Subject: scent-spraying drone for street performances

Hello,

We make art for public squares. For next season we need a hexacopter that flies over a street and spreads rose water as a fine mist over the people below. The crowd should be able to see where the scent comes from. We need one aircraft a year.

It has to carry 0.9 litres of scent and hover for about seven minutes with all of it aboard. The mist should come down evenly all round the aircraft. The pilot starts, stops and doses it from the ground, and nothing may drip while the spray is off.

For our van, it must fit inside a 1.3 m circle and stand no higher than 400 mm. One person lifts it out, so keep it under 6.5 kg with the scent in. It works outdoors in dry weather but flies in its own mist, and it lands on paving. A level landing under power at 0.8 m/s, fully loaded, must not bring the body down on the ground.

Between flights a helper changes the scent and the battery in the street, without tools. Our chargers are for four-cell lithium packs, 14.8 V. Our hand control works at 2.4 GHz and our ground telemetry at 868 MHz; the aircraft must work with both.

We can spend about 7,000 euros on materials, bought parts and outside work. I understand that your workshop machines, welds, laminates, prints and forms sheet, and that you have suppliers for castings, mouldings, extrusions, coatings and circuit boards.

Can you propose a design?

Kind regards

---

**What the flight asks for**

I allow 4.6 kg for the dry aircraft. With 0.9 kg of scent that is 5.5 kg, or 54 N. For gusts and steering I want full thrust of at least twice that. Six rotors at 21 N give 126 N, a ratio of 2.3. The other loads are the landing, 5.5 kg × 0.8² / 2 = 1.8 J, and the pressure in whatever holds the scent.

**Getting scent into the air**

1. *Air pressure drives the liquid.* A pump would add mass, current and priming. Instead, each bottle is pumped up through a bicycle valve before the flight. With 0.3 l of scent in 0.55 l, air at 2 bar expands from 0.25 to 0.55 l: 3 × 0.25 / 0.55 = 1.36 bar absolute, so 0.36 bar is left when the bottle runs dry. A charge of 0.5 bar would stop before 0.125 l is out.

2. *Three bottles, neck down.* One bottle of 1.65 l with the same 71 mm diameter would be over 430 mm long, above the height limit. A short, wide one would fill the middle, where the compass mast stands. Three bottles on an 80 mm radius leave 68 mm between them for a hand, and the crowd sees them from the side. Emptying one first shifts the balance by 0.3 × 80 / 5.2 = 4.6 mm, so the valves take turns.

3. *Spinning cups make the mist.* A fixed nozzle's jet falls from 20 m/s at 2 bar to 8.5 m/s at 0.36 bar, and its spray coarsens. A cup on each propeller throws the liquid at a speed that the rotor sets. Its spouts end 34.5 mm from the axis; at about 5,400 rpm in hover that is 19.5 m/s. The wash carries the mist down from six places.

4. *The feed comes from above.* The motor blocks the way from below. A 4 mm aluminium tube rises from each arm's root, runs level over the blades and turns down, ending 0.5 mm above the cup's mouth. A strut carries it and stands 18 mm clear of the passing blade tips.

5. *Equal shares, no drips.* Three solenoid valves feed one manifold, and six 0.6 mm restrictors share the flow. Each valve shuts on a 2.4 mm seat: 4.5 mm² × 0.2 MPa = 0.9 N holds it down, and the coil lifts with 1.5 N. At the relief pressure of 3 bar it is 1.4 N, which leaves little for the closing spring. Its force must be settled with the valve's supplier, or a stronger coil chosen. The valves shut without current. A check valve at each arm, opening at 0.15 bar, stops one tube from siphoning into another.

**Six rotors in 1.3 m**

6. *300 mm propellers on an 850 mm circle.* The tips sweep 1,150 mm. Neighbouring blades stay 125 mm apart, and the inner tips pass 75 mm outside the body.

7. *Direct drive.* Full thrust takes about 0.37 N m at 8,200 rpm, an estimate to be tested. A 700 rpm/V motor gives 0.0136 N m/A, so it draws 27 A, and 33 A at its 0.45 N m peak. A 40 A speed controller covers both. There is no reducer. Two 4 × 9 × 4 mm bearings in the bought motor carry the lift. Three rotors turn each way to cancel torque.

8. *Tapered box arms.* At the end of the root block the moment is 21 N × 264 mm = 5.5 N m. There the arm is an inverted channel, 12 mm wide and 28.3 mm deep with 1 mm walls. Its section modulus is about 330 mm³, so the stress is 17 MPa. The hardest landing, with 28 N on the foot and hover thrust, asks more: 28 × 230 + 9 × 264 = 8,800 N mm, or 27 MPa. A 12 mm round tube with the same wall blocks as much wash but has a tenth of the stiffness at the root. The depth tapers to 9 mm at the tip. A welded floor closes the box from 180 to 405 mm out.

**Landing on paving**

9. *Six sprung rods.* Each leg is a 4 mm carbon rod with a rubber ball, about 0.9 N/mm at the foot. The body has 31 mm of travel: ½ × 5.4 × 31² = 2.6 J. At full travel the rod carries 28 N × 175 mm = 4.9 N m, or 780 MPa. Pultruded carbon usually bears over 1,200 MPa in bending, but the socket's edge and repeated landings aren't in this sum and need a test. An aluminium rod bent as far would see over 400 MPa and stay bent.

**Power, heat and mist**

10. *A flat 10 Ah pack in a drawer.* At full thrust a rotor takes 0.37 N m × 859 rad/s = 318 W at its shaft. In hover it gives 9 N of its 21 N, and the power falls by (9 / 21)^1.5 = 0.28 to 89 W. Six rotors take 535 W, or 765 W from the pack if controllers and motors pass on 70% of it. With 15 W for the electronics, hover takes an estimated 780 W, or 53 A. A 14 Ah pack of the same outline would be 7 mm thicker. With these legs that leaves 1.6 J of landing travel where its weight needs 1.9 J. The drawer carries its own plug, so one pull takes out the pack and cuts all power.

11. *A closed belly.* The electronics hang under the lower frame plate inside a shell with drain gaps but no vents, away from the mist. The speed controllers pass their heat to the plate. The flight controller sits on four silicone dampers: 42 g on 1.2 N/mm gives 27 Hz, below the rotors' 82 to 137 Hz.

12. *Compass up, aerials out.* The mast holds GPS and compass more than 280 mm above the main leads. Two 2.4 GHz aerials and one for 868 MHz leave the metal shell on three sides.

13. *Leads.* Three motor leads run inside each arm. Supply and signal leads run beside the drawer, over a foam liner. The main leads are short and straight, with a second sleeve and a plug for 180 A and 300 A peak. They have no fuse yet: one that blew needlessly would stop all rotors in the air, so it must be chosen with care. Each speed controller has its own 40 A fuse on the power board, above its 33 A peak, and a short behind that fuse stops one rotor only.

**How one aircraft is made within the budget**

A mould or die would be paid for by a single aircraft, so nothing needs one.

- Deck, shell, frame plates, controller plate: 5052-H32 sheet, laser-cut. Deck and shell have six folded facets each, so they need straight bends and open corners.
- Arms: 6063-T6 rectangular tube, sawn, milled to the taper and drilled; laser-cut floors welded in.
- Root blocks, motor seats, manifold: milled 6061-T6, with straight ports and tool-sized corners.
- Propeller adapters, mast foot, bottle caps and sockets: turned 6061-T6, then milled and drilled.
- Feed tubes: 6063-T6, bent soft, then aged. Mast: sawn tube.
- Cups, struts, leg sockets, drawer, guide, drip tray, antenna head: laser-sintered PA12, which allows hollows and undercuts.
- Air valve collars: turned acetal. Cap springs: coiled stainless wire. Liner: laser-cut foam.
- Power and dosing boards: FR4, varnished.
- Bought: motors, propellers, speed controllers, flight controller, battery, fuses, plug and power module, GPS, radios, bottles, valves, hoses, rods, feet, fasteners.

**Order of assembly**

1. Build the arms with floor, leg socket, root block, check valve and motor seat. Thread the struts onto the bent tubes.
2. Build each rotor: adapter, propeller, cup, nut.
3. Fit the upper plate, mast, manifold, bottle sockets, valves and their hoses to the deck.
4. Screw on the arms, then fit and clamp their hoses.
5. Screw on the struts while the arms are empty, because their screws go in through the leg's slot. Leak-test.
6. Slide the motors in under the nozzles; fit legs and feet.
7. Close the frame with the lower plate; add drawer guide, electronics and shell.
8. Screw in the bottles, slide in the battery and check the balance.

For a new propeller, two motor screws come out and the motor slides from under its nozzle.

**Check against the brief**

- One a year: met; no piece needs a new mould or die, only simple drilling jigs.
- 0.9 l of scent: met, 3 × 0.3 l.
- Source of the scent in view: met from the side; from straight below, the body hides the bottles. Is that enough for the people underneath? The buyer must say.
- Seven minutes' hover: to be tested. 780 W for 7 minutes is 91 Wh of the pack's 148 Wh, which leaves 38%, where a fifth is usual. At the limit of 6.5 kg it would be about 1,000 W and 117 Wh, which still leaves 21%.
- 1.3 m circle: met, 1,150 mm over the blade tips.
- 400 mm height: met, about 337 mm.
- Under 6.5 kg: met by estimate, 5.5 kg; to be weighed.
- Landing at 0.8 m/s: met by calculation, 2.6 J against 1.8 J, when all six feet touch together and the rotors carry the weight until the body stops. The legs' stiffness must be measured first. At this speed the tips of the two flexible 2.4 GHz aerials brush the ground, so their holes must move higher up the shell. A harder or tilted landing can end on the shell.
- Scent and battery changed without tools: met. The bottles are hand-tight and the drawer has a thumb latch. The aircraft comes with three spare bottles with caps, to be pumped up beforehand, and a second drawer with its own pack and plug, because the pack is taped in.
- Even mist, no drips: to be tested. Pressure falls during the flight, so the dosing board adds up each valve's open time and lengthens its pulses, about threefold by the end: √((2 − 0.15) / (0.36 − 0.15)) = 3.
- Dosing from the ground: to be tested with the flight controller's serial link.
- 14.8 V chargers, 2.4 GHz and 868 MHz: met by the pack and radios; pairing to be tested.
- Dry weather and its own mist: to be tested. The shell traps heat, and its drain gaps may let mist in. The speed controllers' temperature in hover has to be worked out first, and the gaps need baffles if mist gets through.
- 7,000 euros: not costed. Bought drive parts, laser-cut sheet, sintered nylon and the missing pump serve it, but all parts and outside work must be priced before release.
- Flying and spraying over people: open. In the EU this needs the aviation authority's authorisation, which the buyer must seek before the first show.

There are three more weak spots. A short before the speed controllers' fuses could start a fire above people, and only the second sleeve guards against it. This stays open: the pack needs a main fuse that carries the 198 A peak with a wide margin and blows only in a short, and it has to be chosen before release. A bench test must show that a fuse breaks the pack's short-circuit current, and a tethered flight must show a safe landing on five rotors. The feed tubes' own frequencies, estimated at 58, 65 and 170 Hz, lie either side of the rotors' range and need a test. But the two blades pass under a tube at 164 to 274 Hz, and a cracked tube could fall into them. The tubes must keep clear of that band too, and at 170 Hz they miss this. The tube's wall and free length and the strut's stiffness have to be worked out anew, for a third frequency near 150 Hz or well above 274 Hz, with the first two still under 82 Hz. A propeller change means unscrewing a motor.

The retuned tubes, the main fuse and the higher aerial holes aren't in the model that follows, and they hold up its release.

design.py (build123d, millimetres) builds the pieces and their assembly, and ends with product, the parts list, where each made piece names the folder of its shop programs. Its other words: bodies: what moves as one, the first standing still; joins: how the copies of a body hold; joints: a tree, each at 0 in the pose drawn; after: joints that move first; holds_by: the pair that keeps a setting, or hand, or load; stops: copies that meet at the end of a range; cables: drawn only; order: each copy with the way it comes from, and how far; show: about six seconds of the product at work; comes_out: pulls right out; limbs: a latch, tab or flap that bends as part of its piece; yearly: how many are made in a year; spec: the ratings, loads, sizes and flows of such a product; drives: what moves each axis; tools: tool points with their payload; balances: it walks, flies, swims or balances; tolerances: datums, sizes and fits that matter, by piece. Part 1 of 3:

FILE: design.py
"""A hexacopter that sprays scent from three bottles through atomisers on its six propellers."""
import math

from build123d import *


# ---- Layout. Heights count from the top of the arms; x runs outward along an arm.
LEVEL = 77                                   # top of the arms above the floor
ARMS = [60 * k for k in range(6)]
BAYS = [a + 30 for a in ARMS]                # the sides of the body
BOTTLES, BOTTLE_R = [90, 210, 330], 80
ROTOR_R = 425
BLADE_ANGLES = [114, 149, 37, 92, 158, 25]
SKIN, PLATE, SHELL_T = 1, 1.5, 0.8           # sheet thicknesses, which are also the radii of their bends
BEND_K = 0.38
M3_CLEAR, M25_CLEAR, CLINCH_HOLE = 3.4, 2.9, 4.2
PIN_TIGHT = 0.02                             # dowels' holes are reamed this much under size

# ---- Deck and lower shell
DECK_APOTHEM, DECK_ANGLE, WAIST_Z = 146, 43, -27
DECK_SCREWS = [104.5, 155]
ARM_GAP = 0.3
SHELL_APOTHEM, SHELL_ANGLE, SHELL_SLANT, LINER_APOTHEM, LINER_T = 155, 52, 32, 150, 2
SERVICE_UP, SWITCH_BAY, SWITCH_HOLE, AERIAL_BAYS, AERIAL_HOLE = 11, 210, 7.2, [30, 150, 270], 3.5

# ---- Arms
ARM_W, ARM_IN, ARM_KNEE, ARM_TIP = 12, 109.5, 180, 440
ARM_STOCK, ARM_ROOT_DEPTH, ARM_TIP_DEPTH = 30, 28.3, 9   # rectangular tube, tapered from below
ARM_TAPER = math.degrees(math.atan2(ARM_ROOT_DEPTH - ARM_TIP_DEPTH, ARM_TIP - ARM_KNEE))
FILL_W, FILL_CHAMFER = 9.8, 0.8              # blocks inside the arm
FLOOR_W, FLOOR_L = 9.9, 226
FLOOR_SCREW, LEG_SLOT, LEAD_SLOT = 8.5, (51, 29, 5.2), (192, 18, 7)     # along the floor: place, length, width
ROOT_IN, ROOT_STEP, ROOT_OUT, ROOT_HEEL, TONGUE_Z = 82, 98, 161, 3.5, -23
ROOT_BOLTS, ROOT_BOLT_Z, ROOT_TAP = [115.5, 148.5], -15, 10
ROOT_WINDOW = (132, 25, 20, 4)               # place, length, height, corner
SEAT_L, SEAT_GRIP, SEAT_BORE = 33, 5.5, 6

# ---- Legs
FOOT_D, FOOT_R, LEG_D, LEG_L, LEG_SLOPE, LEG_PAST = 30, 391, 4, 220, 13, 6.5
FOOT_Z = FOOT_D / 2 - LEVEL
LEG_SET = 3                                  # the sockets are this much steeper: the weight bends each straight rod up by 9
LEG_SOCKET_L, TUNNEL_W, TUNNEL_H = 36, 7.4, 8.2
LEG_SCREW_UP, LEG_SCREW_L, LEG_INSERT = 25, 10, 5.5   # from the socket's mouth; length; insert from the leg
# At 0.9 N/mm each the legs give 31 before the belly is down: 2.6 J, a landing at 0.95 m/s with the scent aboard

# ---- Feed tubes and struts
TUBE_D, TUBE_WALL, TUBE_R, TUBE_FOOT_Z, TUBE_Z = 4, 0.5, 92, -11, 89.5
TUBE_CREST, TUBE_SLOPE, TUBE_BEND, NOZZLE_BEND, NOZZLE_Z = 244, 24.8, 26, 8, 81   # it ends just clear of the cup's mouth
TUBE_SEAL, TUBE_GLAND = (4, 1.5), (6.4, 2)   # O-ring and its bore
STRUT_FOOT, STRUT_HEAD, STRUT_W = (223, 255), (250, 258.5), (11, 7)     # its widths at the foot and at the head
SLEEVE, SLEEVE_H, SLEEVE_DEEP, SLEEVE_BORE = (251.5, 274), 7, 10, 4.3
STRUT_WINDOW, STRUT_CORNER = [(230, 9.5), (252, 4.5), (255, 78), (252, 78)], 1.2
STRUT_SCREWS, INSERT_D, INSERT_L, INSERT_HOLE = [232, 241], 3.5, 4, 5.2

# ---- Motors, propellers and atomisers
MOTOR_D, CAN_Z, BELL_Z, BELL_TOP_D = 35, (7, 27), 33, 21
MOTOR_HOLES, MOTOR_TAP = (19, 25), 5.5       # standard motor base, M3 on 19 x 25; the arm takes the pair on 19
SHAFT_D, SHAFT_STUB, BEARING, BEARING_Z = 4, 3, (4, 9, 4), [2, 22]    # 684 bearings, drawn without balls
STATOR_D, STATOR_BORE, STATOR_Z, SLOTS, POLES = 28, 11, (9.5, 23.5), 12, 14
ADAPTER_D, ADAPTER_H, ADAPTER_PCD, ADAPTER_GRIP, ADAPTER_BORE = 20, 12, 13, 2.5, 5
ADAPTER_SCREWS, DRIVE_PIN, DRIVE_PIN_IN = [45, 135, 225, 315], (2.5, 8), 4   # two pins drive the hub
STUD_D, STUD_L, STUD_PLAIN, STUD_TIP = 6, 30, 9.5, 2.5   # standard M6 propeller seat
PROP_D, HUB_D, HUB_H, BLADE_RISE = 300, 18, 9, 3
PEG_SPAN, PEG_D, PEG_L = 12, 2.6, 3          # the hub's two drive holes
BLADE = [(6, 13, 8, 6), (16, 15, 20, 4), (28, 23, 25, 3.2), (45, 29, 22, 3), (70, 33, 16, 2.6), (95, 31, 12, 2.2),
         (120, 24, 10, 1.8), (138, 16, 8, 1.3), (147, 10, 8, 1), (PROP_D / 2, 5, 8, 0.7)]   # radius, chord, angle, thickness
CUP_CONE, CUP_MOUTH, CUP_H, CUP_BELLY, CUP_WALL, CUP_RIM, CUP_FLOOR = 46, 21.5, 26.5, 5, 1.6, 1.1, 2
SPOUT_Y, SPOUT_Z, SPOUT_END, SPOUT_W, SPOUT_H, SPOUT_BORE = 10, 4, 33, 7, 4.6, 1.4
HUB_Z = BELL_Z + ADAPTER_H
CUP_Z = HUB_Z + HUB_H

# ---- Bottles, caps and sockets. Heights count from the top of the deck.
BOTTLE_D, BOTTLE_TOP, BOTTLE_WALL, BOTTLE_EDGE, SHOULDER_Z = 71, 169, 0.7, 2, 42
BOTTLE_BASE, BOTTLE_HEEL = 3, 6              # its flat base, and the radius inside it
CHARGE_BAR, RELIEF_BAR = 2, 3                # 0.3 l of scent under 2 bar of air leaves 0.35 bar when it runs dry
NECK_D, NECK_Z, NECK_THREAD, NECK_SEAL, NECK_BOSS = 38, 13, 28, (28, 2), 35   # 28 mm bottle thread
STEM_D, STEM_L, STEM_STEP, STEM_TIP = 6, 33, 13, 4.5
STEM_WASHER, STEM_COLLAR, STEM_NUT, STEM_CAP = (22, 1), (15, 8), (10, 2.5), (6.2, 13, 10)   # Presta valve
FINE_PITCH = 1.5
COLLAR_D, COLLAR_H = 40, 3
SOCKET_THREAD, SOCKET_THREAD_Z, SOCKET_KEY, SOCKET_D, SOCKET_FLAT, SOCKET_Z = 32, -9, 15, 28, 12, -24
CAP_THREAD, CAP_THREAD_Z, THREAD_LEAD, WELL_THREAD_Z, WELL_Z = 20, -5.2, 1.2, -6.4, -8
# The cap's nose seals in the well for 1.6 of its way out, and the ball is shut after 0.8
WELL_D, WELL_LEAD, WELL_FLOOR, PIN, PIN_Z = 14, (14.8, 0.8), -12.5, (2, 6), -15.5
NOSE_D, NOSE_Z, NOSE_SEAL, NOSE_GROOVE, NOSE_GROOVE_Z = 13.9, -12.2, (11.5, 1.5), (11.7, 2), -11.4
LIP_Z, CAP_TOP = 11, 19
CAP_FLATS, CAP_ANGLE, SAFETY_L = 36, 150, 8  # for a 36 mm spanner; the way the relief valves face, and their length
SAFETY_Z, SAFETY_TAP = (COLLAR_H + LIP_Z) / 2, SAFETY_L + 1.5
RELIEF_W, RELIEF_DEPTH = 2.5, 1.1            # behind each of the cap's threads
BALL_D, BALL_BORE, BALL_SEAT, SEAT_Z, STRAINER = 6, 7.5, 4, -9.5, (12, 6)
SPRING_D, SPRING_WIRE, SPRING_FREE, SPRING_COILS = 6, 0.5, 22, 8
BALL_Z = PIN_Z + PIN[1] + BALL_D / 2
SPRING_Z = BALL_Z + math.sqrt(BALL_D ** 2 - (SPRING_D - 2 * SPRING_WIRE) ** 2) / 2
SPRING_L = CAP_TOP - STRAINER[1] - SPRING_Z

# ---- Valves, manifold and hoses
PORT_Z, PORT_THREAD, PORT_TAP, PORT_DRILL, WAY_D = -17, 5, 5, 7, 1.6
VALVE_THREAD, VALVE_TAP, VALVE_SEAT, VALVE_D, VALVE_L, VALVE_STROKE, PLUNGER = 8, 5.5, 3, 16, 28, 1, (4.5, 22)
VALVE_LAND = (2.4, 0.5)                      # diameter and height of the raised seat that the plunger shuts on
FEED_X, FEED_D = 4.5, 2
MANIFOLD_AF, MANIFOLD_H, MANIFOLD_WAY, STUD_R, STUD_ANGLES = 40, 10, 2.5, 12, [30, 150, 270]
MANIFOLD_TOP = PORT_Z + MANIFOLD_H / 2
BARB_HEX, BARB_L, BARB_D, BARB_RIDGE, RESTRICTOR_D, HOSE = (8, 3), 7, 3.1, (3.8, 3), 0.6, (3, 5)
CHECK_L, HOSE_CLAMP = 10, (4.8, 5.8, 3)      # body of an anti-drip valve; bore, outside and width of a clamp as pinched
DRIP_R, DRIP_LOBE, DRIP_RIM, DRIP_WALL, DRAIN, DRAIN_L = 96, (124, 28), 4, 1, (57, -71), 10
FOAM_TAPE, FOAM_TAPE_R, DRAIN_HOSE = (20, 20, 1), 108, (4, 6)

# ---- Mast
MAST_D, MAST_WALL, MAST_FOOT_Z, MAST_TOP_Z = 6, 1, -7, 244.5
MAST_MITRE, DOG, DOG_HOLE = 30, (2, 0.75), 2.05   # the sloping top and the set screw's dog point fix the compass's heading
MAST_COLLAR, MAST_FOOT_D, MAST_SCREW, MAST_SCREW_Z, MAST_SCREW_L = (8.4, 1), 30, 90, -4.5, 10
MAST_HOLE, MAST_HOLE_Z, MAST_HOLE_ANGLE, CABLE_SLOT, CABLE_SLOT_ANGLE = 4, 233.5, 240, 3, 210
MAST_HOLES = [(MAST_HOLE, MAST_HOLE_Z, 0), (DOG_HOLE, MAST_SCREW_Z, MAST_SCREW - MAST_HOLE_ANGLE)]
GPS_CABLE_D, SHRINK_D, CABLE_BEND = 2, 2.6, 3.1   # the cable, its heat-shrink sleeves, and bend radii in diameters
GPS_CABLE_LOW, GPS_CABLE_HIGH = MANIFOLD_TOP + SHRINK_D / 2, MAST_HOLE_Z + 1.35
HEAD, HEAD_Z, HEAD_ANGLE, HEAD_WALL = (46, 36, 22), 249.5, -25, 1.4
HEAD_OUTLET, FERRULE, FERRULE_SHANK = Pos(14, -8, -6.5) * Rot(0, 0, -10) * Rot(0, 150, 0), (4.2, 7), (3, 2)
GPS, GPS_Z = (22, 20, 6), -2

# ---- Frame plates and electronics
LOWER_Z, SPACER_L = -28.5, 23                # top of the lower frame plate, which roofs the electronics
UNDER_Z = LOWER_Z - SKIN
BELLY_Z = UNDER_Z - SPACER_L                 # inside of the shell's floor
SHELL_Z = BELLY_Z - SHELL_T
UPPER_APOTHEM, UPPER_CORNER, UPPER_WINDOW = 102, 109, (66, 48)
LOWER_APOTHEM, LOWER_CORNER = 162, 165
BOARD, BOARD_T, BOARD_HOLES, POWER_AT, DOSING_AT, STANDOFF_L = 53, 1.6, 45, (24, -99), (114, -10), 6   # M3 on a 45 square
BOARD_Z = LOWER_Z - STANDOFF_L
CONTROLLER, CONTROLLER_PLATE, CONTROLLER_X, DAMPER_AT = (38, 50, 12), (40, 78), -113, (12, 33)
DAMPER, DAMPER_NECK, DAMPER_LIP, DAMPER_WALL = (13, 17), 6, (8.5, 1.2), 0.8   # 42 g on 4 x 0.3 N/mm: 27 Hz, under rotors at 82 to 137
CONTROLLER_Z = UNDER_Z - DAMPER[1]
ESC, ESC_R, ESC_V, TAPE = (24, 55, 9), 146, 32.5, 0.5
ESC_BAY = {a: (a + 30, -1) if a % 120 == 0 else (a - 30, 1) for a in ARMS}   # two to a bay: each arm's bay, and its side there
RADIO, RECEIVER_AT, TELEMETRY_AT = (22, 30, 8), (-103, -68), (103, -68)
GROMMET_HOLE, VALVE_GROMMET, GPS_GROMMET = 8, (146, -33), (-146, -33)
# Solder pads of the power board and sockets of the dosing board, from each board's middle
BATTERY_PADS, BATTERY_WIRE_HOLE, ESC_WIRE_HOLE = [(-5, 6.5), (-5, -6.5)], 5.2, 2.4
ESC_PADS = {0: [(21.5, -4.5), (21.5, -13)], 60: [(21.5, 13), (21.5, 4.5)], 120: [(-13, 21.5), (-4.5, 21.5)],
            180: [(4.5, 21.5), (13, 21.5)], 240: [(-4.5, -21.5), (-13, -21.5)], 300: [(13, -21.5), (4.5, -21.5)]}
AUX_SOCKET, SUPPLY_SOCKET, LINK_SOCKET = (10, -13), (-11, 21), (-21.5, -8)
VALVE_SOCKETS = {90: (21.5, 11), 330: (21.5, 0), 210: (21.5, -11)}
# One fuse to a speed controller, on the power board's upper face: size; places from the board's middle, and the way each lies
FUSE, FUSES_AT = (10, 3.1, 3.1), [(13.5, -4.5, 0), (13.5, 13, 0), (-13, 13.5, 90), (4.5, 13.5, 90), (0.5, -13.5, 90), (13, -13.5, 90)]

# ---- Battery drawer. It draws out along y, through the far side of the shell, and takes its plug with it
BATTERY, BATTERY_Y, MONITOR, MONITOR_AT = (130, 177, 17), 30, (36, 22, 9), (45, 138)
DRAWER_Z, DRAWER_TOP, DRAWER_WALL, DRAWER_END, DRAWER_TRAVEL = -51, -32, 1.3, 2, 280
SNUG, PLAY = 0.2, 0.3                        # round what lies in a printed pocket, and round what slides
DRAWER_W = BATTERY[0] + 2 * (SNUG + DRAWER_WALL)
DRAWER_BACK = BATTERY_Y - BATTERY[1] / 2 - SNUG - DRAWER_END
BATTERY_Z = DRAWER_Z + DRAWER_WALL + BATTERY[2] / 2
RUNNER, RUNNER_Z, RAIL_T, LEDGE_END, CROSS_BAR, CROSS_FLANGE = (2.2, 3), -42.5, 2, 152, 3, (18, 2)
RAIL_X = DRAWER_W / 2 + RUNNER[0] + PLAY
MOUTH_W = 2 * (RAIL_X + RAIL_T + PLAY)
LATCH, LATCH_ROOT, LATCH_Z, LATCH_SWING = (40, 2.4), 124, UNDER_Z - 0.5, 4
CATCH, CATCH_H, PULL, PULL_END, FINGER_SLOT = (150, 156), 1.9, (50, 4), 194, (38, 20)
PLUG, PLUG_NOSE, PLUG_X, PLUG_LEAD, MODULE, MODULE_GAP = (34, 20, 15), (29, 14, 12), -36, 6, (36, 34, 15), 4
PLUG_Y = BATTERY_Y - BATTERY[1] / 2 - PLUG_LEAD - PLUG[1]     # the face that its nose stands on
MODULE_Y = PLUG_Y - MODULE_GAP - MODULE[1] / 2
SHOULDER, LEAD_WINDOW, POCKET_WALL = 1.5, 24, 3
EAR, EAR_Y = (9, 7), [-50, 30, 110]

UP, DOWN = (Align.CENTER, Align.CENTER, Align.MIN), (Align.CENTER, Align.CENTER, Align.MAX)


def sin(a):
    return math.sin(math.radians(a))


def cos(a):
    return math.cos(math.radians(a))


def tan(a):
    return math.tan(math.radians(a))


def turned(angle, x, y=0, z=0):
    """A point or direction of an arm or a bay, in the aircraft's axes."""
    return (x * cos(angle) - y * sin(angle), x * sin(angle) + y * cos(angle), z)


def corners(x, y, at=(0, 0)):
    return [(at[0] + i * x, at[1] + j * y) for i in (-1, 1) for j in (-1, 1)]


def arm_depth(x):
    return ARM_ROOT_DEPTH - max(x - ARM_KNEE, 0) * tan(ARM_TAPER)


def section(points, plane=Plane.XZ):
    with BuildSketch(plane) as sketch:
        Polygon(*points, align=None)
    return sketch.sketch


def cut_hexagon(apothem, corner):
    """The outline of a hexagon whose corners, at the arms, are cut off."""
    half = (apothem - corner * cos(30)) / sin(30)
    return [turned(a, corner, y)[:2] for a in ARMS for y in (-half, half)]


def bend_section(thick, centre, start, sweep):
    with BuildSketch(Plane.XZ) as sketch:
        with BuildLine():
            inner = CenterArc(centre, thick, start, sweep)
            outer = CenterArc(centre, 2 * thick, start, sweep)
            Line(inner @ 0, outer @ 0)
            Line(inner @ 1, outer @ 1)
        make_face()
    return sketch.sketch


class Pan:
    """A hexagon of sheet with six folded facets. Its outer face is z = 0; way is 1 if they fold up.
    edge: places up the facet, each with the distance that the facet keeps there from the corner's plane."""

    def __init__(self, thick, apothem, angle, way, relief, edge):
        outer = 2 * thick
        self.thick, self.angle, self.way, self.setback = thick, angle, way, outer * tan(angle / 2)
        self.flat = apothem - self.setback
        self.half = (self.flat * sin(30) - relief) / cos(30)
        start = self.flat + outer * sin(angle)
        self.facet = Plane((start, 0, way * outer * (1 - cos(angle))), (cos(angle), 0, way * sin(angle)), (-sin(angle), 0, way * cos(angle)))
        inner = lambda s: start + (s - self.setback) * cos(angle) - thick * sin(angle)
        self.side = [(0, self.half), *((s - self.setback, (inner(s) * sin(30) - gap) / cos(30)) for s, gap in edge)]

    def solid(self):
        with BuildPart() as facet:
            bend = bend_section(self.thick, (self.flat, self.way * 2 * self.thick), -90 * self.way, self.angle * self.way)
            extrude(bend, self.half, both=True)
            extrude(section([*((s, -v) for s, v in self.side), *self.side[::-1]], self.facet), self.thick, dir=self.facet.z_dir)
        with BuildPart() as pan:
            base = section([turned(a, self.flat, v)[:2] for a in BAYS for v in (-self.half, self.half)], Plane.XY)
            extrude(base, self.thick, dir=(0, 0, self.way))
            with PolarLocations(0, 6, BAYS[0]):
                add(facet.part)
        return pan.part

    def on_facet(self, bay, up):
        """A place in the middle of a facet's outer face, with z pointing into the body."""
        return Rot(0, 0, bay) * self.facet.location * Pos(up, 0)


ARM_CLEAR = ARM_W / 2 + ARM_GAP
DECK = Pan(SKIN, DECK_APOTHEM, DECK_ANGLE, -1, ARM_CLEAR, [((SKIN - WAIST_Z) / sin(DECK_ANGLE), ARM_CLEAR)])
SHELL = Pan(SHELL_T, SHELL_APOTHEM, SHELL_ANGLE, 1, 1.5, [(4, ARM_GAP), (SHELL_SLANT - 3, ARM_GAP), (SHELL_SLANT, ARM_CLEAR + 2)])
SHELL_HOLES = {SWITCH_BAY: SWITCH_HOLE, **{a: AERIAL_HOLE for a in AERIAL_BAYS}}
FLOOR_PLACE = Pos(ARM_KNEE, 0, -ARM_ROOT_DEPTH) * Rot(0, -ARM_TAPER, 0)
LEG_REACH = FOOT_R - ARM_KNEE - LEG_SOCKET_L
LEG_HELD = LEG_L - LEG_PAST - LEG_REACH / cos(LEG_SLOPE)
# At the socket's mouth and at the foot's centre; z runs up the leg
LEG_PLACE = Pos(FOOT_R - LEG_REACH, 0, FOOT_Z + LEG_REACH * tan(LEG_SLOPE)) * Rot(0, LEG_SLOPE + LEG_SET - 90, 0)
FOOT_PLACE = Pos(FOOT_R, 0, FOOT_Z) * Rot(0, LEG_SLOPE - LEG_SET / 2 - 90, 0)
LEG_NIP = LEG_PLACE * Pos(-LEG_D / 2, 0, LEG_SCREW_UP) * Rot(0, -90, 0)   # where the set screw meets the leg; z runs out to its head
MOTOR_SCREWS = [ROTOR_R - MOTOR_HOLES[0] / 2, ROTOR_R + MOTOR_HOLES[0] / 2]
BOARD_SCREWS = [p for middle in (POWER_AT, DOSING_AT) for p in corners(BOARD_HOLES / 2, BOARD_HOLES / 2, middle)]
DAMPERS = corners(*DAMPER_AT, (CONTROLLER_X, 0))
POCKET_W, POCKET_END = MODULE[0] + 2 * (PLAY + POCKET_WALL), MODULE_Y - MODULE[1] / 2 - SNUG - POCKET_WALL
GUIDE_SCREWS = [*((side * (RAIL_X + RAIL_T + EAR[0] / 2), y) for side in (-1, 1) for y in EAR_Y),
                *((PLUG_X + side * (POCKET_W + EAR[0]) / 2, POCKET_END + EAR[0] / 2) for side in (-1, 1))]


# ---------------------------------------------------------------- body

def deck_holes():
    """What passes both the deck and the upper frame plate."""
    with BuildSketch() as keyed:
        Circle(SOCKET_THREAD / 2 + 0.2)
        with Locations((SOCKET_KEY + 0.2, 0)):
            Rectangle(5, SOCKET_THREAD, align=(Align.MIN, Align.CENTER), mode=Mode.SUBTRACT)
    with BuildSketch() as holes:
        Circle(MAST_COLLAR[0] / 2 + 0.2)
        with PolarLocations(BOTTLE_R, 3, BOTTLES[0]):
            add(keyed.sketch)
        with PolarLocations(TUBE_R, 6):
            Circle(TUBE_D / 2 + 0.25)
        with PolarLocations(DECK_SCREWS[0], 6):
            Circle(M3_CLEAR / 2)
    return holes.sketch


def make_deck():
    with BuildPart() as deck:
        add(DECK.solid())
        extrude(deck_holes(), -SKIN, mode=Mode.SUBTRACT)
        with PolarLocations(DECK_SCREWS[1], 6):
            Hole(M3_CLEAR / 2, SKIN)
    return deck.part


def make_upper_plate():
    with BuildPart() as plate:
        with BuildSketch():
            Polygon(*cut_hexagon(UPPER_APOTHEM, UPPER_CORNER), align=None)
            fillet(vertices(), 3)
            add(deck_holes(), mode=Mode.SUBTRACT)
            with PolarLocations(UPPER_WINDOW[0], 3, BOTTLES[0] + 60):
                Circle(UPPER_WINDOW[1] / 2, mode=Mode.SUBTRACT)
            with PolarLocations(STUD_R, 3, STUD_ANGLES[0]):
                Circle(1.5, mode=Mode.SUBTRACT)
        extrude(amount=PLATE)
    return plate.part


def make_lower_plate():
    with BuildPart() as plate:
        with BuildSketch():
            Polygon(*cut_hexagon(LOWER_APOTHEM, LOWER_CORNER), align=None)
            with Locations(*[turned(a, r) for a in ARMS for r in DECK_SCREWS]):
                Circle(M3_CLEAR / 2, mode=Mode.SUBTRACT)
            with Locations(*BOARD_SCREWS, *GUIDE_SCREWS):
                Circle(CLINCH_HOLE / 2, mode=Mode.SUBTRACT)
            with Locations(*DAMPERS):
                Circle(DAMPER_NECK / 2, mode=Mode.SUBTRACT)
            with Locations(VALVE_GROMMET, GPS_GROMMET, DRAIN):
                Circle(GROMMET_HOLE / 2, mode=Mode.SUBTRACT)
            with Locations((0, CATCH[1] + PLAY)):   # the drawer's catch springs into it
                RectangleRounded(LATCH[0] + 3, CATCH[1] - CATCH[0] + 1, 0.5, align=(Align.CENTER, Align.MAX), mode=Mode.SUBTRACT)
        extrude(amount=SKIN)
    return plate.part


def shell_mouth():
    with BuildSketch() as mouth:
        with Locations((0, SHELL.flat)):
            Rectangle(MOUTH_W, 2 * SHELL_SLANT, align=(Align.CENTER, Align.MIN))
    return mouth.sketch


def make_lower_shell():   # it drains at its six corners and at the drawer's mouth
    with BuildPart() as shell:
        add(SHELL.solid())
        extrude(shell_mouth(), SHELL_SLANT, mode=Mode.SUBTRACT)
        with PolarLocations(DECK_SCREWS[1], 6):
            Hole(M3_CLEAR / 2, SHELL_T)
        with Locations(DRAIN):
            Hole(GROMMET_HOLE / 2, SHELL_T)
        for bay, d in SHELL_HOLES.items():
            with Locations(SHELL.on_facet(bay, SERVICE_UP)):
                Hole(d / 2, 2 * SHELL_T)
    return shell.part


def make_floor_liner():   # keeps the leads off the shell, and the shell from drumming: the drawer's rails press into it
    with BuildPart() as liner:
        with BuildSketch():
            RegularPolygon(LINER_APOTHEM, 6, major_radius=False)
            with Locations((0, PLUG_Y - MODULE_GAP)):
                RectangleRounded(DRAWER_W + 2, 2 * LINER_APOTHEM, 3, align=(Align.CENTER, Align.MIN), mode=Mode.SUBTRACT)
            with PolarLocations(DECK_SCREWS[1], 6):
                Circle(4, mode=Mode.SUBTRACT)
        extrude(amount=LINER_T)
    return liner.part


def block(width, y, z, x=0, mode=Mode.ADD):
    """A box about x, between two places along y and two heights."""
    with Locations((x, sum(y) / 2, sum(z) / 2)):
        Box(width, abs(y[1] - y[0]), abs(z[1] - z[0]), mode=mode)


def to_facet(start, low, high, inset=0):
    """A side view from a place along y, or from the facet's inner side if there is none, to the slope of the shell."""
    facet = lambda z: SHELL_APOTHEM + (z - SHELL_Z) / tan(SHELL_ANGLE) - inset
    return [(start or facet(low) - DRAWER_END, low), (facet(low), low), (facet(high), high), (start or facet(high) - DRAWER_END, high)]


def make_battery_drawer():   # a thumb presses the latch down while a finger pulls the tab
    floor, half, room = DRAWER_Z + DRAWER_WALL, DRAWER_W / 2, DRAWER_W - 2 * DRAWER_WALL
    pack_end, plug_z, gap = BATTERY_Y + BATTERY[1] / 2 + SNUG, BATTERY_Z - PLUG[2] / 2, LATCH[0] / 2 + 1
    with BuildPart() as drawer:
        extrude(section(to_facet(DRAWER_BACK, DRAWER_Z, DRAWER_TOP), Plane.YZ), half, both=True)
        extrude(section(to_facet(None, DRAWER_Z, LOWER_Z), Plane.YZ), half + RUNNER[0], both=True)
        with BuildSketch(Plane.XY.offset(RUNNER_Z)):   # runners, tapered to lead in
            side = [(half, DRAWER_BACK), (half + RUNNER[0], DRAWER_BACK + 10), (half + RUNNER[0], LEDGE_END)]
            Polygon(*side, *((-x, y) for x, y in side[::-1]), align=None)
        extrude(amount=RUNNER[1] / 2, both=True)
        block(PLUG[0] + 2 * (SNUG + DRAWER_WALL), (PLUG_Y - SNUG - SHOULDER, DRAWER_BACK), (DRAWER_Z, DRAWER_TOP), PLUG_X)
        # Rooms for the pack and its plug, and in front of them for the monitor and the latch
        block(room, (DRAWER_BACK + DRAWER_END, pack_end), (floor, 0), mode=Mode.SUBTRACT)
        block(PLUG[0] + SNUG, (PLUG_Y - SNUG, PLUG_Y + PLUG[1] + SNUG), (plug_z, 0), PLUG_X, Mode.SUBTRACT)
        block(PLUG_NOSE[0] + 2 * PLAY, (MODULE_Y, BATTERY_Y), (plug_z + 1, 0), PLUG_X, Mode.SUBTRACT)
        for side in (1, -1):
            porch = section(to_facet(pack_end + DRAWER_WALL, floor, LOWER_Z, DRAWER_END), Plane.YZ.offset(side * room / 2))
            extrude(porch, room / 2 - gap - DRAWER_WALL, dir=(-side, 0, 0), mode=Mode.SUBTRACT)
        extrude(section(to_facet(LATCH_ROOT, floor, LOWER_Z, DRAWER_END), Plane.YZ), gap, both=True, mode=Mode.SUBTRACT)
        block(LEAD_WINDOW, (pack_end, LATCH_ROOT), (floor + 2, 0), MONITOR_AT[0], Mode.SUBTRACT)
        block(2 * gap, (LATCH_ROOT, PULL_END), (RUNNER_Z + 3, 0), mode=Mode.SUBTRACT)
        # Latch and pull tab
        block(LATCH[0], (pack_end, PULL_END), (LATCH_Z - LATCH[1], LATCH_Z))
        fillet(edges().filter_by(Axis.Z).group_by(Axis.Y)[-1], 5)
        catch = [(CATCH[0], LATCH_Z), (CATCH[1], LATCH_Z), (CATCH[1], LATCH_Z + CATCH_H), (CATCH[1] - 1, LATCH_Z + CATCH_H)]
        extrude(section(catch, Plane.YZ), LATCH[0] / 2, both=True)
        with BuildSketch(Plane.XY.offset(DRAWER_Z)):
            with Locations((0, PULL_END)):
                RectangleRounded(PULL[0], PULL_END - LEDGE_END + 6, 6, align=(Align.CENTER, Align.MAX))
            with Locations((0, PULL_END - 6)):
                RectangleRounded(*FINGER_SLOT, 5, align=(Align.CENTER, Align.MAX), mode=Mode.SUBTRACT)
        extrude(amount=PULL[1])
    return drawer.part


def make_battery_guide():   # two rails, the bar that stops the drawer, and a pocket for the power module
    back, module_z = DRAWER_BACK - CROSS_BAR, BATTERY_Z - MODULE[2] / 2
    around = lambda length: (MODULE_Y - length / 2, MODULE_Y + length / 2)
    with BuildPart() as guide:
        extrude(section(to_facet(back, DRAWER_Z, UNDER_Z), Plane.YZ.offset(RAIL_X)), RAIL_T, dir=(1, 0, 0))
        for way in (1, -1):   # ledges over and under the runner, flared at the mouth
            z = RUNNER_Z + way * (RUNNER[1] / 2 + PLAY)
            ledge = [(back, z), (LEDGE_END - 5, z), (LEDGE_END, z + way), (LEDGE_END, z + way * RAIL_T), (back, z + way * RAIL_T)]
            extrude(section(ledge, Plane.YZ.offset(RAIL_X)), RUNNER[0], dir=(-1, 0, 0))
        mirror(about=Plane.YZ)
        block(2 * RAIL_X, (back, DRAWER_BACK), (DRAWER_Z, UNDER_Z))
        block(POCKET_W, (POCKET_END, back), (DRAWER_Z, DRAWER_TOP), PLUG_X)
        with BuildSketch(Plane.XY.offset(UNDER_Z)):
            with Locations(*GUIDE_SCREWS):
                Rectangle(EAR[0] + RAIL_T, EAR[0])
        extrude(amount=-EAR[1])
        block(PLUG[0] + 2 * (SNUG + DRAWER_WALL + PLAY), (PLUG_Y - SNUG - SHOULDER - PLAY, DRAWER_BACK), (DRAWER_Z, 0), PLUG_X, Mode.SUBTRACT)
        block(MODULE[0] + 2 * PLAY, around(MODULE[1] + 2 * SNUG), (module_z - FOAM_TAPE[2], 0), PLUG_X, Mode.SUBTRACT)
        block(PLUG_NOSE[0] + 2, (MODULE_Y, PLUG_Y), (module_z + 0.5, 0), PLUG_X, Mode.SUBTRACT)
        block(POCKET_W, (POCKET_END + EAR[0], POCKET_END + EAR[0] + LEAD_WINDOW), (module_z + 1.5, 0), PLUG_X, Mode.SUBTRACT)
        block(2 * RAIL_X, (back, back + CROSS_FLANGE[0]), (UNDER_Z - CROSS_FLANGE[1], UNDER_Z))
        with Locations(*[(x, y, UNDER_Z) for x, y in GUIDE_SCREWS]):   # located on the standoffs
            CounterBoreHole(M3_CLEAR / 2, CLINCH_HOLE / 2 + SNUG, STANDOFF_L - SKIN + SNUG, EAR[1])
    return guide.part


def make_controller_plate():
    with BuildPart() as plate:
        with BuildSketch():
            RectangleRounded(*CONTROLLER_PLATE, 6)
            with Locations(*corners(*DAMPER_AT)):
                Circle(DAMPER_NECK / 2, mode=Mode.SUBTRACT)
        extrude(amount=SKIN)
    return plate.part


def bare_board():
    with BuildPart() as board:
        with BuildSketch():
            RectangleRounded(BOARD, BOARD, 3)
            with GridLocations(BOARD_HOLES, BOARD_HOLES, 2, 2):
                Circle(1.6, mode=Mode.SUBTRACT)
        extrude(amount=BOARD_T)
    return board.part


def make_power_board():
    with BuildPart() as board:
        add(bare_board())
        with Locations(*[(x, -y) for x, y in BATTERY_PADS]):
            Hole(BATTERY_WIRE_HOLE / 2)
        with Locations(*[(x, -y) for pads in ESC_PADS.values() for x, y in pads]):
            Hole(ESC_WIRE_HOLE / 2)
    return board.part


def make_dosing_board():
    return bare_board()


# ---------------------------------------------------------------- arms and legs

ARM_SIDE = [(ARM_IN, -ARM_ROOT_DEPTH), (ARM_KNEE, -ARM_ROOT_DEPTH), (ARM_TIP, -ARM_TIP_DEPTH)]
ARM_HOLES = [(DECK_SCREWS[1], M3_CLEAR), *((x, M25_CLEAR) for x in STRUT_SCREWS), *((x, M3_CLEAR) for x in MOTOR_SCREWS)]


def make_arm():
    with BuildPart() as arm:
        with BuildSketch(Plane.YZ.offset(ARM_IN)):
            with Locations((0, -ARM_STOCK / 2)):
                RectangleRounded(ARM_W, ARM_STOCK, SKIN)
                Rectangle(ARM_W - 2 * SKIN, ARM_STOCK - 2 * SKIN, mode=Mode.SUBTRACT)
        extrude(amount=ARM_TIP - ARM_IN)
        extrude(section([(ARM_IN, 1), *ARM_SIDE, (ARM_TIP, 1)]), ARM_W, both=True, mode=Mode.INTERSECT)
        for x, d in ARM_HOLES:
            with Locations((x, 0, 0)):
                Hole(d / 2, SKIN)
        with Locations(*[Pos(x, 0, ROOT_BOLT_Z) * Rot(90, 0, 0) for x in ROOT_BOLTS]):
            Hole(M3_CLEAR / 2, ARM_W)
    return arm.part


def make_arm_floor():   # closes the arm to a box
    with BuildPart() as floor:
        with BuildSketch():
            Rectangle(FLOOR_L, FLOOR_W, align=(Align.MIN, Align.CENTER))
            for x, length, width in (LEG_SLOT, LEAD_SLOT):
                with Locations((x, 0)):
                    SlotOverall(length, width, mode=Mode.SUBTRACT)
            with Locations((FLOOR_SCREW, 0)):
                Circle(M3_CLEAR / 2, mode=Mode.SUBTRACT)
        extrude(amount=SKIN)
    return floor.part


def filling():
    """The room inside an arm, along x: its upper corners are chamfered to lead it in."""
    half, c = FILL_W / 2, FILL_CHAMFER
    return section([(-half, -LEVEL), (half, -LEVEL), (half, -SKIN - c), (half - c, -SKIN), (c - half, -SKIN), (-half, -SKIN - c)], Plane.YZ)


def root_outline():
    with BuildSketch(Plane.XZ) as outline:
        Polygon((ROOT_IN, -SKIN), (ROOT_IN, TONGUE_Z), (ROOT_STEP, TONGUE_Z), (ROOT_STEP, LOWER_Z), (ROOT_OUT, LOWER_Z), (ROOT_OUT, -SKIN), align=None)
        fillet(vertices().sort_by_distance((ROOT_STEP, TONGUE_Z, 0))[0], ROOT_HEEL)
        with Locations((ROOT_WINDOW[0], ROOT_BOLT_Z)):
            RectangleRounded(*ROOT_WINDOW[1:], mode=Mode.SUBTRACT)
    return outline.sketch


def port(depth, way=WAY_D, deeper=0):
    """An M5 liquid port along -z, and the way that leads on from it."""
    with BuildPart() as hole:
        Cylinder(PORT_THREAD / 2, PORT_TAP + deeper, align=DOWN)
        Cylinder(2.1, PORT_DRILL + deeper, align=DOWN)
        Cylinder(way / 2, depth, align=DOWN)
    return hole.part


def make_root_block():   # joins the arm to deck and frame plates, and seats the feed tube
    with BuildPart() as block:
        extrude(root_outline(), FILL_W / 2, both=True)
        extrude(filling(), ARM_TIP, dir=(1, 0, 0), mode=Mode.INTERSECT)
        with Locations((ARM_IN, 0, -PLATE)):
            Box(ARM_IN, ARM_W, 1, align=(Align.MAX, Align.CENTER, Align.MIN), mode=Mode.SUBTRACT)
        for x, top in zip(DECK_SCREWS, (-PLATE, -SKIN)):
            with Locations((x, 0, top), (x, 0, LOWER_Z)):
                Hole(1.5, ROOT_TAP)
                Hole(1.25, -LOWER_Z)
        with Locations(*[Pos(x, 0, ROOT_BOLT_Z) * Rot(90, 0, 0) for x in ROOT_BOLTS]):
            Hole(M3_CLEAR / 2, ARM_W)
        with Locations((TUBE_R, 0, -PLATE)):
            Hole(TUBE_GLAND[0] / 2, TUBE_GLAND[1])
            Hole(TUBE_D / 2 + 0.1, -PLATE - TUBE_FOOT_Z)
            Hole(1.25, -PLATE - PORT_Z + 1)
        with Locations(Pos(ROOT_IN, 0, PORT_Z) * Rot(0, -90, 0)):
            add(port(TUBE_R - ROOT_IN), mode=Mode.SUBTRACT)
    return block.part


def make_motor_seat():   # fills the arm's tip under the motor
    with BuildPart() as seat:
        with Locations((ARM_TIP, 0, -SKIN)):
            Box(SEAT_L, FILL_W, ARM_TIP_DEPTH - SKIN, align=(Align.MAX, Align.CENTER, Align.MAX))
        extrude(filling(), ARM_TIP, dir=(1, 0, 0), mode=Mode.INTERSECT)
        with Locations(*[Pos(x, 0, -ARM_TIP_DEPTH) * Rot(180, 0, 0) for x in MOTOR_SCREWS]):
            CounterBoreHole(M3_CLEAR / 2, SEAT_BORE / 2, ARM_TIP_DEPTH - SEAT_GRIP)
    return seat.part


def make_leg_socket():   # wedged between the arm's back and floor, and bonded; a set screw holds the leg
    start, end = ARM_KNEE, ARM_KNEE + LEG_SOCKET_L
    floor = lambda x: SKIN / cos(ARM_TAPER) - arm_depth(x)
    with BuildPart() as socket:
        extrude(section([(start, floor(start)), (end, floor(end)), (end, -SKIN), (start, -SKIN)]), FILL_W / 2, both=True)
        with Locations((start, 0, -SKIN)):
            Box(2 * LEG_SOCKET_L, TUNNEL_W, TUNNEL_H, align=DOWN, mode=Mode.SUBTRACT)
        with Locations(LEG_PLACE):
            Hole(LEG_D / 2 + 0.1, LEG_HELD)
        with Locations(LEG_NIP * Pos(0, 0, LEG_SCREW_L)):
            Hole(INSERT_D / 2, LEG_SCREW_L - LEG_INSERT)
            Hole(M25_CLEAR / 2, LEG_SCREW_L + 1)
    return socket.part


def make_leg():   # bought straight, and drawn as it stands under the aircraft's weight
    on = lambda place, z: (place * Pos(0, 0, z)).position
    top, mouth, ball, end = on(LEG_PLACE, LEG_HELD), on(LEG_PLACE, 0), on(FOOT_PLACE, FOOT_D / 2), on(FOOT_PLACE, -LEG_PAST)
    with BuildPart() as leg:
        with BuildLine() as path:
            Line(top, mouth)
            Spline(mouth, ball, tangents=[(mouth - top).normalized(), (end - ball).normalized()])
            Line(ball, end)
        with BuildSketch(Plane(top, z_dir=mouth - top)):
            Circle(LEG_D / 2)
        sweep(path=path.wire())
    return leg.part


def make_strut():
    """It is threaded on from the tube's root: the sleeve is closed over the head and open beneath its overhang, so that it passes the bends."""
    top, foot, head = TUBE_Z + SLEEVE_H / 2, STRUT_W[0] / 2, STRUT_W[1] / 2
    neck = top - SLEEVE_DEEP
    with BuildSketch() as window:
        Polygon(*STRUT_WINDOW, align=None)
        fillet(vertices(), STRUT_CORNER)
    with BuildPart() as strut:
        with BuildSketch(Plane.XZ):
            Polygon((STRUT_FOOT[0], 0), (STRUT_FOOT[1], 0), (STRUT_HEAD[1], neck), (SLEEVE[1], top - SLEEVE_H), (SLEEVE[1], top),
                    (SLEEVE[0], top), (STRUT_HEAD[0], top - SLEEVE_H), align=None)
            add(window.sketch, mode=Mode.SUBTRACT)
        extrude(amount=foot, both=True)
        taper = [(-foot, 0), (foot, 0), (head, neck), (head, top), (-head, top), (-head, neck)]
        extrude(section(taper, Plane.YZ), ROTOR_R, dir=(1, 0, 0), mode=Mode.INTERSECT)
        with BuildSketch(Plane.YZ.offset(STRUT_HEAD[1])):
            with Locations((0, neck)):
                SlotCenterToCenter(2 * (TUBE_Z - neck), SLEEVE_BORE, 90)
        extrude(amount=SLEEVE[1] - STRUT_HEAD[1], mode=Mode.SUBTRACT)
        with Locations(Pos(STRUT_HEAD[1], 0, TUBE_Z) * Rot(0, 90, 0)):
            Cylinder(SLEEVE_BORE / 2, STRUT_HEAD[1] - STRUT_HEAD[0], align=DOWN, mode=Mode.SUBTRACT)
        with Locations(*[(x, 0, 0) for x in STRUT_SCREWS]):
            Hole(INSERT_D / 2, INSERT_HOLE)
    return strut.part


TUBE_KNEE_Z = TUBE_Z - (TUBE_CREST - TUBE_R) * tan(TUBE_SLOPE)


def make_feed_tube():   # on its strut it sways at 58 and 65 Hz and next at 170, either side of the rotors' 82 to 137
    with BuildPart() as tube:
        with BuildLine(Plane.XZ) as path:
            FilletPolyline((TUBE_R, TUBE_FOOT_Z), (TUBE_R, TUBE_KNEE_Z), (TUBE_CREST, TUBE_Z), (ROTOR_R, TUBE_Z), (ROTOR_R, NOZZLE_Z),
                           radius=[TUBE_BEND, TUBE_BEND, NOZZLE_BEND])
        with BuildSketch(Plane((TUBE_R, 0, TUBE_FOOT_Z))):
            Circle(TUBE_D / 2)
            Circle(TUBE_D / 2 - TUBE_WALL, mode=Mode.SUBTRACT)
        sweep(path=path.wire())
    return tube.part


def make_foot():
    with BuildPart() as foot:
        Sphere(FOOT_D / 2, rotation=(90, 0, 0))
        with Locations((0, 0, -LEG_PAST)):
            Cylinder(LEG_D / 2 + 0.02, FOOT_D, align=UP, mode=Mode.SUBTRACT)
    return foot.part


# ---------------------------------------------------------------- rotors

def spun(points):
    """A solid of revolution about z, from its radii and heights."""
    with BuildPart() as part:
        revolve(section(points), Axis.Z)
    return part.part


def ring(outside, inside, start, end):
    return spun([(inside / 2, start), (outside / 2, start), (outside / 2, end), (inside / 2, end)])


def make_motor_base():
    low, high = BEARING_Z[0] + BEARING[2], BEARING_Z[1]
    seat, tube = BEARING[1] / 2, STATOR_BORE / 2
    with BuildPart() as base:
        add(spun([(seat, 0), (MOTOR_D / 2 - 2.5, 0), (MOTOR_D / 2, 5), (MOTOR_D / 2, CAN_Z[0] - 0.6), (tube, CAN_Z[0] - 0.6), (tube, high + BEARING[2]),
                  (seat, high + BEARING[2]), (seat, high), (seat - 0.8, high), (seat - 0.8, low), (seat, low)]))
        with Locations(*[turned(a, d / 2) for d, way in zip(MOTOR_HOLES, (0, 90)) for a in (way, way + 180)]):
            Hole(1.5, MOTOR_TAP)
        with PolarLocations(13, 4, 45):
            Hole(2.5, CAN_Z[0])
    return base.part


def make_motor_stator():
    with BuildPart() as stator:
        with BuildSketch(Plane.XY.offset(STATOR_Z[0])):
            Circle(STATOR_D / 2)
            Circle(STATOR_D / 2 - 1, mode=Mode.SUBTRACT)
            with PolarLocations(STATOR_D / 2, SLOTS, 180 / SLOTS):
                Rectangle(4, 1.5, mode=Mode.SUBTRACT)
            with PolarLocations(STATOR_D / 2 - 4, SLOTS):
                Rectangle(7, 2)
            Circle(STATOR_BORE / 2 + 2)
            Circle(STATOR_BORE / 2, mode=Mode.SUBTRACT)
        extrude(amount=STATOR_Z[1] - STATOR_Z[0])
    return stator.part


def make_motor_winding():
    high = STATOR_Z[1] - STATOR_Z[0]
    with BuildPart() as winding:
        add(ring(20, 17, STATOR_Z[0] - 2.5, STATOR_Z[0] - 1))
        with PolarLocations(STATOR_D / 2 - 3.6, SLOTS):
            with Locations((0, 0, sum(STATOR_Z) / 2)):
                Box(4.4, 4, high + 4)
                Box(6, 2, high, mode=Mode.SUBTRACT)
    return winding.part


def make_motor_can():
    with BuildPart() as can:
        add(ring(MOTOR_D, MOTOR_D - 2, *CAN_Z))
        with PolarLocations(STATOR_D / 2 + 0.3, POLES):   # magnets
            with Locations((0, 0, STATOR_Z[0])):
                Box(2.4, 5, STATOR_Z[1] - STATOR_Z[0], align=(Align.MIN, Align.CENTER, Align.MIN))
    return can.part


def make_motor_rotor():   # bell, shaft and circlip as one
    shaft, top, clip = SHAFT_D / 2, BEARING_Z[1] + BEARING[2], BEARING_Z[0]
    with BuildPart() as rotor:
        add(spun([(0, 0.5), (shaft + 0.8, 0.5), (shaft + 0.8, clip), (shaft, clip), (shaft, top), (shaft + 0.8, top), (shaft + 0.8, CAN_Z[1]),
                  (MOTOR_D / 2, CAN_Z[1]), (MOTOR_D / 2, CAN_Z[1] + 1.5), (MOTOR_D / 2 - 1.5, CAN_Z[1] + 3.5), (BELL_TOP_D / 2, BELL_Z),
                  (shaft, BELL_Z), (shaft, BELL_Z + SHAFT_STUB - 0.4), (shaft - 0.4, BELL_Z + SHAFT_STUB), (0, BELL_Z + SHAFT_STUB)]))
        with BuildSketch(Plane.XY.offset(CAN_Z[1])):
            with PolarLocations(13.3, 6, 30):
                SlotOverall(9, 4.6, rotation=90)
        extrude(amount=BELL_Z, mode=Mode.SUBTRACT)
        with Locations((0, 0, BELL_Z)):
            with PolarLocations(ADAPTER_PCD / 2, 4, ADAPTER_SCREWS[0]):
                Hole(1.25, 5)
    return rotor.part


def make_propeller_adapter():
    top, stud = ADAPTER_H + STUD_L, STUD_D / 2
    with BuildPart() as adapter:
        add(spun([(0, 0), (ADAPTER_D / 2, 0), (ADAPTER_D / 2, ADAPTER_H - 0.4), (ADAPTER_D / 2 - 0.4, ADAPTER_H), (stud, ADAPTER_H),
                  (stud, top), (0, top)]))
        fillet(edges().sort_by(Axis.Z)[-1], STUD_TIP)
        Hole(SHAFT_D / 2 + 0.01, SHAFT_STUB + 1)   # pilot for the motor's shaft
        Hole(SHAFT_D / 2 - 0.1, SHAFT_STUB + 2)
        Cone(SHAFT_D / 2 + 0.4, SHAFT_D / 2, 0.4, align=UP, mode=Mode.SUBTRACT)
        with Locations((0, 0, ADAPTER_H)):
            with PolarLocations(ADAPTER_PCD / 2, 4, ADAPTER_SCREWS[0]):
                CounterBoreHole(1.35, ADAPTER_BORE / 2, ADAPTER_H - ADAPTER_GRIP)
            with PolarLocations(PEG_SPAN / 2, 2, 90):
                Hole((DRIVE_PIN[0] - PIN_TIGHT) / 2, DRIVE_PIN_IN)
    return adapter.part


def aerofoil(radius, chord, angle, thick):
    plane = Plane((radius, 0, HUB_H / 2 + BLADE_RISE * (2 * radius / PROP_D) ** 2), (0, cos(angle), sin(angle)), (1, 0, 0))
    rows = [(-0.5, 0.08, 0), (-0.25, 0.3, 0.55), (0, 0.46, 0.9), (0.2, 0.5, 1), (0.4, 0.36, 0.55), (0.48, 0.17, 0.15)]   # place, half thickness, camber
    face = lambda side: [(s * chord, side * h * thick + (c - 0.5) * 0.03 * chord) for s, h, c in rows]
    with BuildSketch(plane) as sketch:
        with BuildLine():
            Spline(*face(1), (chord / 2, -0.015 * chord), *face(-1)[::-1])
            Line(face(-1)[0], face(1)[0])
        make_face()
    return sketch.sketch


def make_propeller_ccw():
    with BuildPart() as blade:
        loft([aerofoil(*row) for row in BLADE])
    with BuildPart() as propeller:
        Cylinder(HUB_D / 2, HUB_H, align=UP)
        with PolarLocations(0, 2):
            add(blade.part)
        Hole(STUD_D / 2 + 0.03, 2 * HUB_H)
        with PolarLocations(PEG_SPAN / 2, 2, 90):
            Hole(PEG_D / 2 + 0.2, 2 * HUB_H)
    return propeller.part


def mirrored(part):
    with BuildPart() as other:
        add(mirror(part, Plane.XZ, mode=Mode.PRIVATE))
    return other.part


def make_propeller_cw():
    return mirrored(make_propeller_ccw())


def cup_section(wall, rim, floor):
    corner = (CUP_CONE - (CUP_CONE - CUP_MOUTH) * floor / CUP_H) / 2 - wall
    with BuildSketch(Plane.XZ) as sketch:
        Polygon((0, floor), (corner, floor), (CUP_MOUTH / 2 - rim, CUP_H), (0, CUP_H), align=None)
        fillet(vertices().sort_by(Axis.X)[-1], CUP_BELLY - floor)
    return sketch.sketch

def make_atomiser_ccw():
    """The liquid runs down the spinning cone to its widest ring, and out of two spouts along the blades' leading edges."""
    with BuildPart() as cup:
        revolve(cup_section(0, 0, 0), Axis.Z)
        with BuildSketch(Plane.XY.offset(SPOUT_Z)):
            with PolarLocations(0, 2):
                Polygon((10, SPOUT_Y - SPOUT_W / 2), (SPOUT_END, SPOUT_Y - SPOUT_W / 2), (SPOUT_END, SPOUT_Y + SPOUT_W / 2), (10, SPOUT_Y + SPOUT_W / 2 + 2), align=None)
        extrude(amount=SPOUT_H / 2, both=True)
        revolve(cup_section(CUP_WALL, CUP_RIM, CUP_FLOOR), Axis.Z, mode=Mode.SUBTRACT)
        with Locations(*[Rot(0, 0, a) * Pos(SPOUT_END, SPOUT_Y, SPOUT_Z) * Rot(0, 90, 0) for a in (0, 180)]):
            Hole(SPOUT_BORE / 2, SPOUT_END - 10)
        Hole(STUD_D / 2 + 0.15, CUP_FLOOR + 1)
        with PolarLocations(PEG_SPAN / 2, 2, 90):   # keep the spouts on the blades
            Cylinder(PEG_D / 2, PEG_L, align=DOWN)
    return cup.part


def make_atomiser_cw():
    return mirrored(make_atomiser_ccw())


# ---------------------------------------------------------------- cartridges and plumbing

def bottle_section(wall):
    body, top = BOTTLE_D / 2 - wall, BOTTLE_TOP - (BOTTLE_BASE if wall else 0)
    neck, lip = (NECK_THREAD / 2, LIP_Z - 1) if wall else (NECK_D / 2, LIP_Z)
    with BuildSketch(Plane.XZ) as sketch:
        with BuildLine():
            root = (NECK_D / 2 - wall / 2, NECK_Z + wall)
            Polyline((body, SHOULDER_Z), (body, top), (0, top), (0, lip), (neck, lip), *([(neck, root[1])] if wall else []), root)
            TangentArc((body, SHOULDER_Z), root, tangent=(0, -1))
        make_face()
        fillet(vertices().sort_by_distance((body, top, 0))[0], BOTTLE_HEEL if wall else BOTTLE_EDGE)
    return sketch.sketch


def make_bottle():   # walls and neck thread
    with BuildPart() as bottle:
        revolve(bottle_section(0), Axis.Z)
        revolve(bottle_section(BOTTLE_WALL), Axis.Z, mode=Mode.SUBTRACT)
        add(ring(NECK_BOSS, NECK_THREAD, NECK_Z, CAP_TOP))
        with Locations((0, 0, LIP_Z)):
            Hole(NECK_THREAD / 2 + 2.8, 0.75 * NECK_SEAL[1])   # room for the O-ring
        with Locations((0, 0, BOTTLE_TOP)):
            Hole(STEM_D / 2 + 0.25, BOTTLE_BASE + 1)
    return bottle.part


def make_air_valve():
    stem, under = STEM_D / 2, -BOTTLE_BASE
    return spun([(1.5, under - 4), (6.5, under - 4), (6.5, under), (stem, under), (stem, STEM_STEP), (STEM_TIP / 2, STEM_STEP + 1),
                 (STEM_TIP / 2, STEM_L), (0, STEM_L), (0, STEM_STEP), (1.5, STEM_STEP)])


def make_air_valve_cap():
    (d, high, deep), tip = STEM_CAP, STEM_TIP / 2
    return spun([(tip, 0), (d / 2, 0), (d / 2, high - 1), (d / 2 - 1, high), (0, high), (0, deep), (tip, deep)])


def make_air_valve_collar():
    (d, high), bore = STEM_COLLAR, STEM_D / 2 + 0.1
    return spun([(bore, 0), (d / 2, 0), (d / 2, high - 1.5), (d / 2 - 1.5, high), (bore, high)])


def make_bottle_cap():
    flange, neck, low, nose, bore = NECK_D / 2, NECK_THREAD / 2, CAP_THREAD / 2, NOSE_D / 2, BALL_BORE / 2
    shelf = CAP_TOP - STRAINER[1]
    with BuildPart() as cap:
        add(spun([(BALL_SEAT / 2, NOSE_Z), (nose, NOSE_Z), (nose, CAP_THREAD_Z), (low - THREAD_LEAD, CAP_THREAD_Z), (low, CAP_THREAD_Z + THREAD_LEAD),
                  (low, COLLAR_H - RELIEF_W), (low - RELIEF_DEPTH, COLLAR_H - RELIEF_W), (low - RELIEF_DEPTH, COLLAR_H),
                  (flange, COLLAR_H), (flange, LIP_Z), (neck - RELIEF_DEPTH, LIP_Z), (neck - RELIEF_DEPTH, LIP_Z + RELIEF_W),
                  (neck, LIP_Z + RELIEF_W), (neck, CAP_TOP - 1), (neck - 1, CAP_TOP),
                  (STRAINER[0] / 2, CAP_TOP), (STRAINER[0] / 2, shelf - 2), (5.5, shelf - 2), (5.5, shelf - 4), (bore, shelf - 4),
                  (bore, SEAT_Z + (bore - BALL_SEAT / 2) / tan(59)), (BALL_SEAT / 2, SEAT_Z)]))
        add(ring(WELL_D, NOSE_GROOVE[0], NOSE_GROOVE_Z, NOSE_GROOVE_Z + NOSE_GROOVE[1]), mode=Mode.SUBTRACT)
        with PolarLocations(CAP_FLATS / 2, 2):   # spanner-tight in the bottle, so that the hand-tight socket always lets go first
            Box(NECK_D, NECK_D, CAP_TOP, align=(Align.MIN, Align.CENTER, Align.MIN), mode=Mode.SUBTRACT)
        with Locations(Pos(CAP_FLATS / 2, 0, SAFETY_Z) * Rot(0, 90, 0)):
            add(port(CAP_FLATS / 2 - 2, MANIFOLD_WAY, SAFETY_TAP - PORT_TAP), mode=Mode.SUBTRACT)
    return cap.part


def make_relief_valve():
    with BuildPart() as valve:
        add(set_screw(PORT_THREAD, SAFETY_L))
        Hole(1, SAFETY_L - 2)
    return valve.part


def make_strainer():
    with BuildPart() as strainer:
        Cylinder(STRAINER[0] / 2, STRAINER[1], align=DOWN)
        add(hexagon(14, 0, 3))
        Hole(2.5, STRAINER[1] + 1)
        with Locations((0, 0, 2)):
            Cylinder(5, 1, align=UP)
        Hole(0.6, 4)
        with PolarLocations(1.7, 4):
            Hole(0.6, 4)
    return strainer.part


def make_cap_spring():
    return ring(SPRING_D, SPRING_D - 2 * SPRING_WIRE, 0, SPRING_L)


def make_bottle_socket():   # its foot is the body of the valve
    collar, thread, body, well = COLLAR_D / 2, SOCKET_THREAD / 2, SOCKET_D / 2, CAP_THREAD / 2
    floor, axis = WELL_FLOOR, PORT_Z - SKIN
    with BuildPart() as socket:
        add(spun([(0, SOCKET_Z), (body, SOCKET_Z), (body, SOCKET_THREAD_Z), (thread - 1, SOCKET_THREAD_Z), (thread, SOCKET_THREAD_Z + 1), (thread, 0),
                  (collar, 0), (collar, COLLAR_H - 0.5), (collar - 0.5, COLLAR_H), (well, COLLAR_H), (well, WELL_THREAD_Z),
                  (well - 0.8, WELL_THREAD_Z), (well - 0.8, WELL_Z), (WELL_LEAD[0] / 2, WELL_Z), (WELL_D / 2, WELL_Z - WELL_LEAD[1]), (WELL_D / 2, floor), (0, floor)]))
        with Locations((SOCKET_KEY, 0, 0), (SOCKET_FLAT, 0, SOCKET_THREAD_Z), Pos(-SOCKET_FLAT, 0, SOCKET_THREAD_Z) * Rot(0, 0, 180)):
            Box(10, COLLAR_D, -SOCKET_Z, align=(Align.MIN, Align.CENTER, Align.MAX), mode=Mode.SUBTRACT)
        with Locations((0, 0, floor)):
            Hole((PIN[0] - PIN_TIGHT) / 2, floor - PIN_Z)
        with Locations((FEED_X, 0, floor)):
            Hole(FEED_D / 2, floor - axis - 2)
        with Locations(Pos(SOCKET_FLAT, 0, axis) * Rot(0, 90, 0)):
            Hole(VALVE_THREAD / 2, VALVE_TAP)
            Hole(VALVE_THREAD / 2 - 0.5, SOCKET_FLAT - VALVE_SEAT)
        with Locations(Pos(VALVE_SEAT, 0, axis) * Rot(0, 90, 0)):   # the liquid gets under the plunger all round its seat
            add(ring(VALVE_THREAD - 1, VALVE_LAND[0], -VALVE_LAND[1], 0), mode=Mode.SUBTRACT)
        with Locations(Pos(-SOCKET_FLAT, 0, axis) * Rot(0, -90, 0)):
            add(port(SOCKET_FLAT + VALVE_SEAT + 1), mode=Mode.SUBTRACT)
    return socket.part


def make_valve_coil():
    with BuildPart() as coil:
        Cylinder(VALVE_THREAD / 2, VALVE_TAP - 1, align=DOWN)
        add(hexagon(12, 0, 4))
        add(ring(VALVE_D, 0, 4, VALVE_L))
        Hole(PLUNGER[0] / 2 + 0.05, PLUNGER[1] + VALVE_STROKE - SOCKET_FLAT + VALVE_SEAT)
    return coil.part


def make_manifold():
    with BuildPart() as manifold:
        with BuildSketch():
            RegularPolygon(MANIFOLD_AF / 2, 12, major_radius=False, rotation=15)
            with PolarLocations(STUD_R, 3, STUD_ANGLES[0]):
                Circle(M3_CLEAR / 2, mode=Mode.SUBTRACT)
        extrude(amount=MANIFOLD_H / 2, both=True)
        with Locations(*[Rot(0, 0, a) * Pos(MANIFOLD_AF / 2, 0) * Rot(0, 90, 0) for a in ARMS + BOTTLES]):
            add(port(MANIFOLD_AF / 2, MANIFOLD_WAY), mode=Mode.SUBTRACT)
    return manifold.part
